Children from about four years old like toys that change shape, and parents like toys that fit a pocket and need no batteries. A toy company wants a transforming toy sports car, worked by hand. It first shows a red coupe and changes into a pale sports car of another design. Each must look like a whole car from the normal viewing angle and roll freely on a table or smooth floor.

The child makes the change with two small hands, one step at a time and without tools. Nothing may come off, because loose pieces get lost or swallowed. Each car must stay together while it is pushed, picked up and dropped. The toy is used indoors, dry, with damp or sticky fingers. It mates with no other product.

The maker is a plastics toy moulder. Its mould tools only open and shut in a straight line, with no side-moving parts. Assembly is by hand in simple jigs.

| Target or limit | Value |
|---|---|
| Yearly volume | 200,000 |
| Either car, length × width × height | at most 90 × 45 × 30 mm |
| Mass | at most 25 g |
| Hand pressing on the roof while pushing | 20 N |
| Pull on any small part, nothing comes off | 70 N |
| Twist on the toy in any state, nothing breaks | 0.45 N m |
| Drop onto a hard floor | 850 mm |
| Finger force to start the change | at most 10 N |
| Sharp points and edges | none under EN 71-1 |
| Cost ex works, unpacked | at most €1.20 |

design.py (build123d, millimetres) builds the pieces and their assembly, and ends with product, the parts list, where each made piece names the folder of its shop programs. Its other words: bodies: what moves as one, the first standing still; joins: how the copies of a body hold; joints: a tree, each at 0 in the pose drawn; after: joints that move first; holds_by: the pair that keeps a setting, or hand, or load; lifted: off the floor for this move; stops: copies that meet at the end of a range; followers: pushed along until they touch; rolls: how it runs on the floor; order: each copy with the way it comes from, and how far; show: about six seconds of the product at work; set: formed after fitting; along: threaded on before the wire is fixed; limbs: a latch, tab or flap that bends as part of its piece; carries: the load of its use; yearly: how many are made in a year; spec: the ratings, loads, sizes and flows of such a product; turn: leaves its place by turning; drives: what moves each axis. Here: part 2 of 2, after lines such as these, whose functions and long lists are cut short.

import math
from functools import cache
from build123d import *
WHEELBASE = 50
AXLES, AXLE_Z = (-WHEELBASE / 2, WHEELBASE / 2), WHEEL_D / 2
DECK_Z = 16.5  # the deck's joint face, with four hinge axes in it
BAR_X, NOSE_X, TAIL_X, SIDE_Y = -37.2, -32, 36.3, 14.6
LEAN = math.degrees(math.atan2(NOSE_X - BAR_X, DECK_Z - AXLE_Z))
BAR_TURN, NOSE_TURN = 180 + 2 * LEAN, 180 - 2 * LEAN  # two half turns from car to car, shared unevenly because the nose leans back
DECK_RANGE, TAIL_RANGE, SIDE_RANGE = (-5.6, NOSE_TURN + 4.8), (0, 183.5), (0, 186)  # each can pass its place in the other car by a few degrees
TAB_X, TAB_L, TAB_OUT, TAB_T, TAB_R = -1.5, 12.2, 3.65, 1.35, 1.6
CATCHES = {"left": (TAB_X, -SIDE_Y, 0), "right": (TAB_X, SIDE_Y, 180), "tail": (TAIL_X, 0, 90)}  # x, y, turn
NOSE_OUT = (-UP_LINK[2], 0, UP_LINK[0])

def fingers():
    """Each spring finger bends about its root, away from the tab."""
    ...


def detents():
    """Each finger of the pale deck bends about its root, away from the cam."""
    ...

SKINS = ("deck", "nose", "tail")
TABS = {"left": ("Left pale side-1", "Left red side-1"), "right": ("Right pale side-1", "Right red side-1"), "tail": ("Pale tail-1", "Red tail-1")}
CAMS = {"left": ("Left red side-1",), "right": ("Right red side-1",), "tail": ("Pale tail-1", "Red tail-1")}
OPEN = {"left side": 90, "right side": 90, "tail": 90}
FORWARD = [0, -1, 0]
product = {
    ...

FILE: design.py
    "bodies": {
        "chassis": ["Chassis-1"],
        "front wheels": ["Axle-1", "Wheel-1", "Wheel-2"],
        "rear wheels": ["Axle-2", "Wheel-3", "Wheel-4"],
        "nose": ["Red nose-1", "Pale nose-1", "Cross pin-1"],
        "deck": ["Red deck-1", "Pale deck-1"],
        "tail": ["Red tail-1", "Pale tail-1", "Cross pin-2"],
        "left side": ["Left red side-1", "Left pale side-1", "Side pin-1"],
        "right side": ["Right red side-1", "Right pale side-1", "Side pin-2"],
    },
    # The skins are solvent bonded. The cross pins need no join: they lie shut in between the skins.
    # Each side pin lies between the blind front knuckle and the staked rear one. The axles are riveted over in the hubs.
    "joins": [
        *([f"Red {part}-1", f"Pale {part}-1", "glue"] for part in SKINS),
        *([f"{hand} red side-1", f"{hand} pale side-1", "glue"] for hand in ("Left", "Right")),
        ["Left red side-1", "Side pin-1", "stake"],
        ["Right red side-1", "Side pin-2", "stake"],
        *([f"Axle-{(k + 1) // 2}", f"Wheel-{k}", "stake"] for k in range(1, 5)),
    ],
    # Shut, the three catches lock nose and deck to the chassis in either car; open, these two swing freely in the hand
    # The sides and the tail stay open on their detents; holds_by names the catch that keeps each shut
    # Each catch takes the pale tab in the red car and the red tab in the pale car; holds_by names the first
    "joints": [
        {"name": "front wheels", "type": "hinge", "on": "chassis", "moves": "front wheels", "at": [-WHEELBASE / 2, 0, AXLE_Z], "axis": FORWARD},
        {"name": "rear wheels", "type": "hinge", "on": "chassis", "moves": "rear wheels", "at": [WHEELBASE / 2, 0, AXLE_Z], "axis": FORWARD},
        {"name": "nose", "type": "hinge", "on": "chassis", "moves": "nose", "at": [BAR_X, 0, AXLE_Z], "axis": FORWARD, "range": [0, BAR_TURN], "after": OPEN, "lifted": True, "holds_by": "hand"},
        {"name": "deck", "type": "hinge", "on": "nose", "moves": "deck", "at": [NOSE_X, 0, DECK_Z], "axis": FORWARD, "range": DECK_RANGE, "after": {**OPEN, "nose": 90}, "lifted": True, "holds_by": "hand"},
        {"name": "tail", "type": "hinge", "on": "deck", "moves": "tail", "at": [TAIL_X, 0, DECK_Z], "axis": FORWARD, "range": TAIL_RANGE, "holds_by": ["Chassis-1", TABS["tail"][0]]},
        {"name": "left side", "type": "hinge", "on": "deck", "moves": "left side", "at": [TAB_X, -SIDE_Y, DECK_Z], "axis": [-1, 0, 0], "range": SIDE_RANGE, "holds_by": ["Chassis-1", TABS["left"][0]]},
        {"name": "right side", "type": "hinge", "on": "deck", "moves": "right side", "at": [TAB_X, SIDE_Y, DECK_Z], "axis": [1, 0, 0], "range": SIDE_RANGE, "holds_by": ["Chassis-1", TABS["right"][0]]},
    ],
    # In the pale car, tail and sides stop at 180 with their red tabs in the chassis; their far stops are met only with the deck lifted
    # With the nose on either of its stops, the hidden roof lands on the ribs before the deck meets the nose
    "stops": [
        {"joint": "nose", "at": 0, "between": ["Pale nose-1", "Chassis-1"]},
        {"joint": "nose", "at": BAR_TURN, "between": ["Red nose-1", "Chassis-1"]},
        {"joint": "deck", "at": DECK_RANGE[0], "between": ["Pale deck-1", "Pale nose-1"]},
        {"joint": "deck", "at": DECK_RANGE[1], "between": ["Red deck-1", "Red nose-1"]},
        {"joint": "tail", "at": 0, "between": ["Pale tail-1", "Chassis-1"]},
        {"joint": "tail", "at": TAIL_RANGE[1], "between": ["Red tail-1", "Red deck-1"]},
        *({"joint": f"{hand} side", "at": 0, "between": [TABS[hand][0], "Chassis-1"]} for hand in ("left", "right")),
        *({"joint": f"{hand} side", "at": SIDE_RANGE[1], "between": [TABS[hand][1], "Red deck-1"]} for hand in ("left", "right")),
    ],
    "drives": [],
    "limbs": [*fingers(), *detents()],
    "followers": [
        *({"joint": f"{name} catch {k}", "between": [f"{name} catch {k}", *TABS[name]], "toward": -1} for name in CATCHES for k in (1, 2)),
        *({"joint": f"{name} detent", "between": [f"{name} detent", *CAMS[name]], "toward": -1} for name in CAMS),
    ],
    "rolls": {"along": [-1, 0, 0], "wheels": [["front wheels", "Wheel-1"], ["rear wheels", "Wheel-3"]]},
    # The toy is built lying open and is shut last; the steps place each panel shut
    "order": [
        {"group": "left", "steps": [{"put": ["Left red side-1"]}, {"put": ["Left pale side-1"], "from": [0, 1, 0], "travel": 8}]},
        {"group": "right", "steps": [{"put": ["Right red side-1"]}, {"put": ["Right pale side-1"], "from": [0, -1, 0], "travel": 8}]},
        {"group": "tail", "steps": [{"put": ["Red tail-1"]}, {"put": ["Cross pin-2"], "from": [-1, 0, 0], "travel": 5}, {"put": ["Pale tail-1"], "from": [-1, 0, 0], "travel": 8}]},
        {"group": "running gear", "steps": [
            {"put": ["Chassis-1"]},
            {"put": ["Axle-1", "Axle-2"], "from": [0, 1, 0], "travel": 32},
            {"put": ["Wheel-1", "Wheel-3"], "from": [0, -1, 0], "travel": 6},
            {"put": ["Wheel-2", "Wheel-4"], "from": [0, 1, 0], "travel": 6},
            {"put": ["Pale nose-1"], "turn": {"at": [BAR_X, 0, AXLE_Z], "axis": FORWARD, "angle": 90 + LEAN}, "from": [0, 0, 1], "travel": 12},
            {"put": ["Cross pin-1"], "from": NOSE_OUT, "travel": 8},
            {"put": ["Red nose-1"], "from": NOSE_OUT, "travel": 12},
        ]},
        {"put": ["Pale deck-1"]},
        {"put": ["@running gear"], "turn": {"at": [NOSE_X, 0, DECK_Z], "axis": [0, 1, 0], "angle": 90}, "from": [0, 0, 1], "travel": 90},
        {"put": ["@tail"], "turn": {"at": [TAIL_X, 0, DECK_Z], "axis": FORWARD, "angle": 90}, "from": [0, 0, 1], "travel": 10},
        {"put": ["Red deck-1"], "from": [0, 0, 1], "travel": 10},
        {"put": ["@left"], "from": [0, -1, 0], "travel": 10},
        {"put": ["@right"], "from": [0, 1, 0], "travel": 10},
        {"put": ["Side pin-1", "Side pin-2"], "from": [1, 0, 0], "travel": 56},
    ],
    "show": [
        {"move": {"roll": 60}, "seconds": 1.2},
        {"move": OPEN, "seconds": 1},
        {"move": {"nose": BAR_TURN, "deck": NOSE_TURN}, "seconds": 2},
        {"move": {"left side": 180, "right side": 180, "tail": 180}, "seconds": 1},
    ],
    "carries": [{"on": ["Red deck-1"], "newtons": 20}],
    "spec": {
        "size": [80, 36.5, 25.7],
        "grams": 22,
        "loads": [{"on": "Wheel-1", "newtons": 70, "way": [0, -1, 0]}],  # the pull that a toy's small parts must bear
    },
}
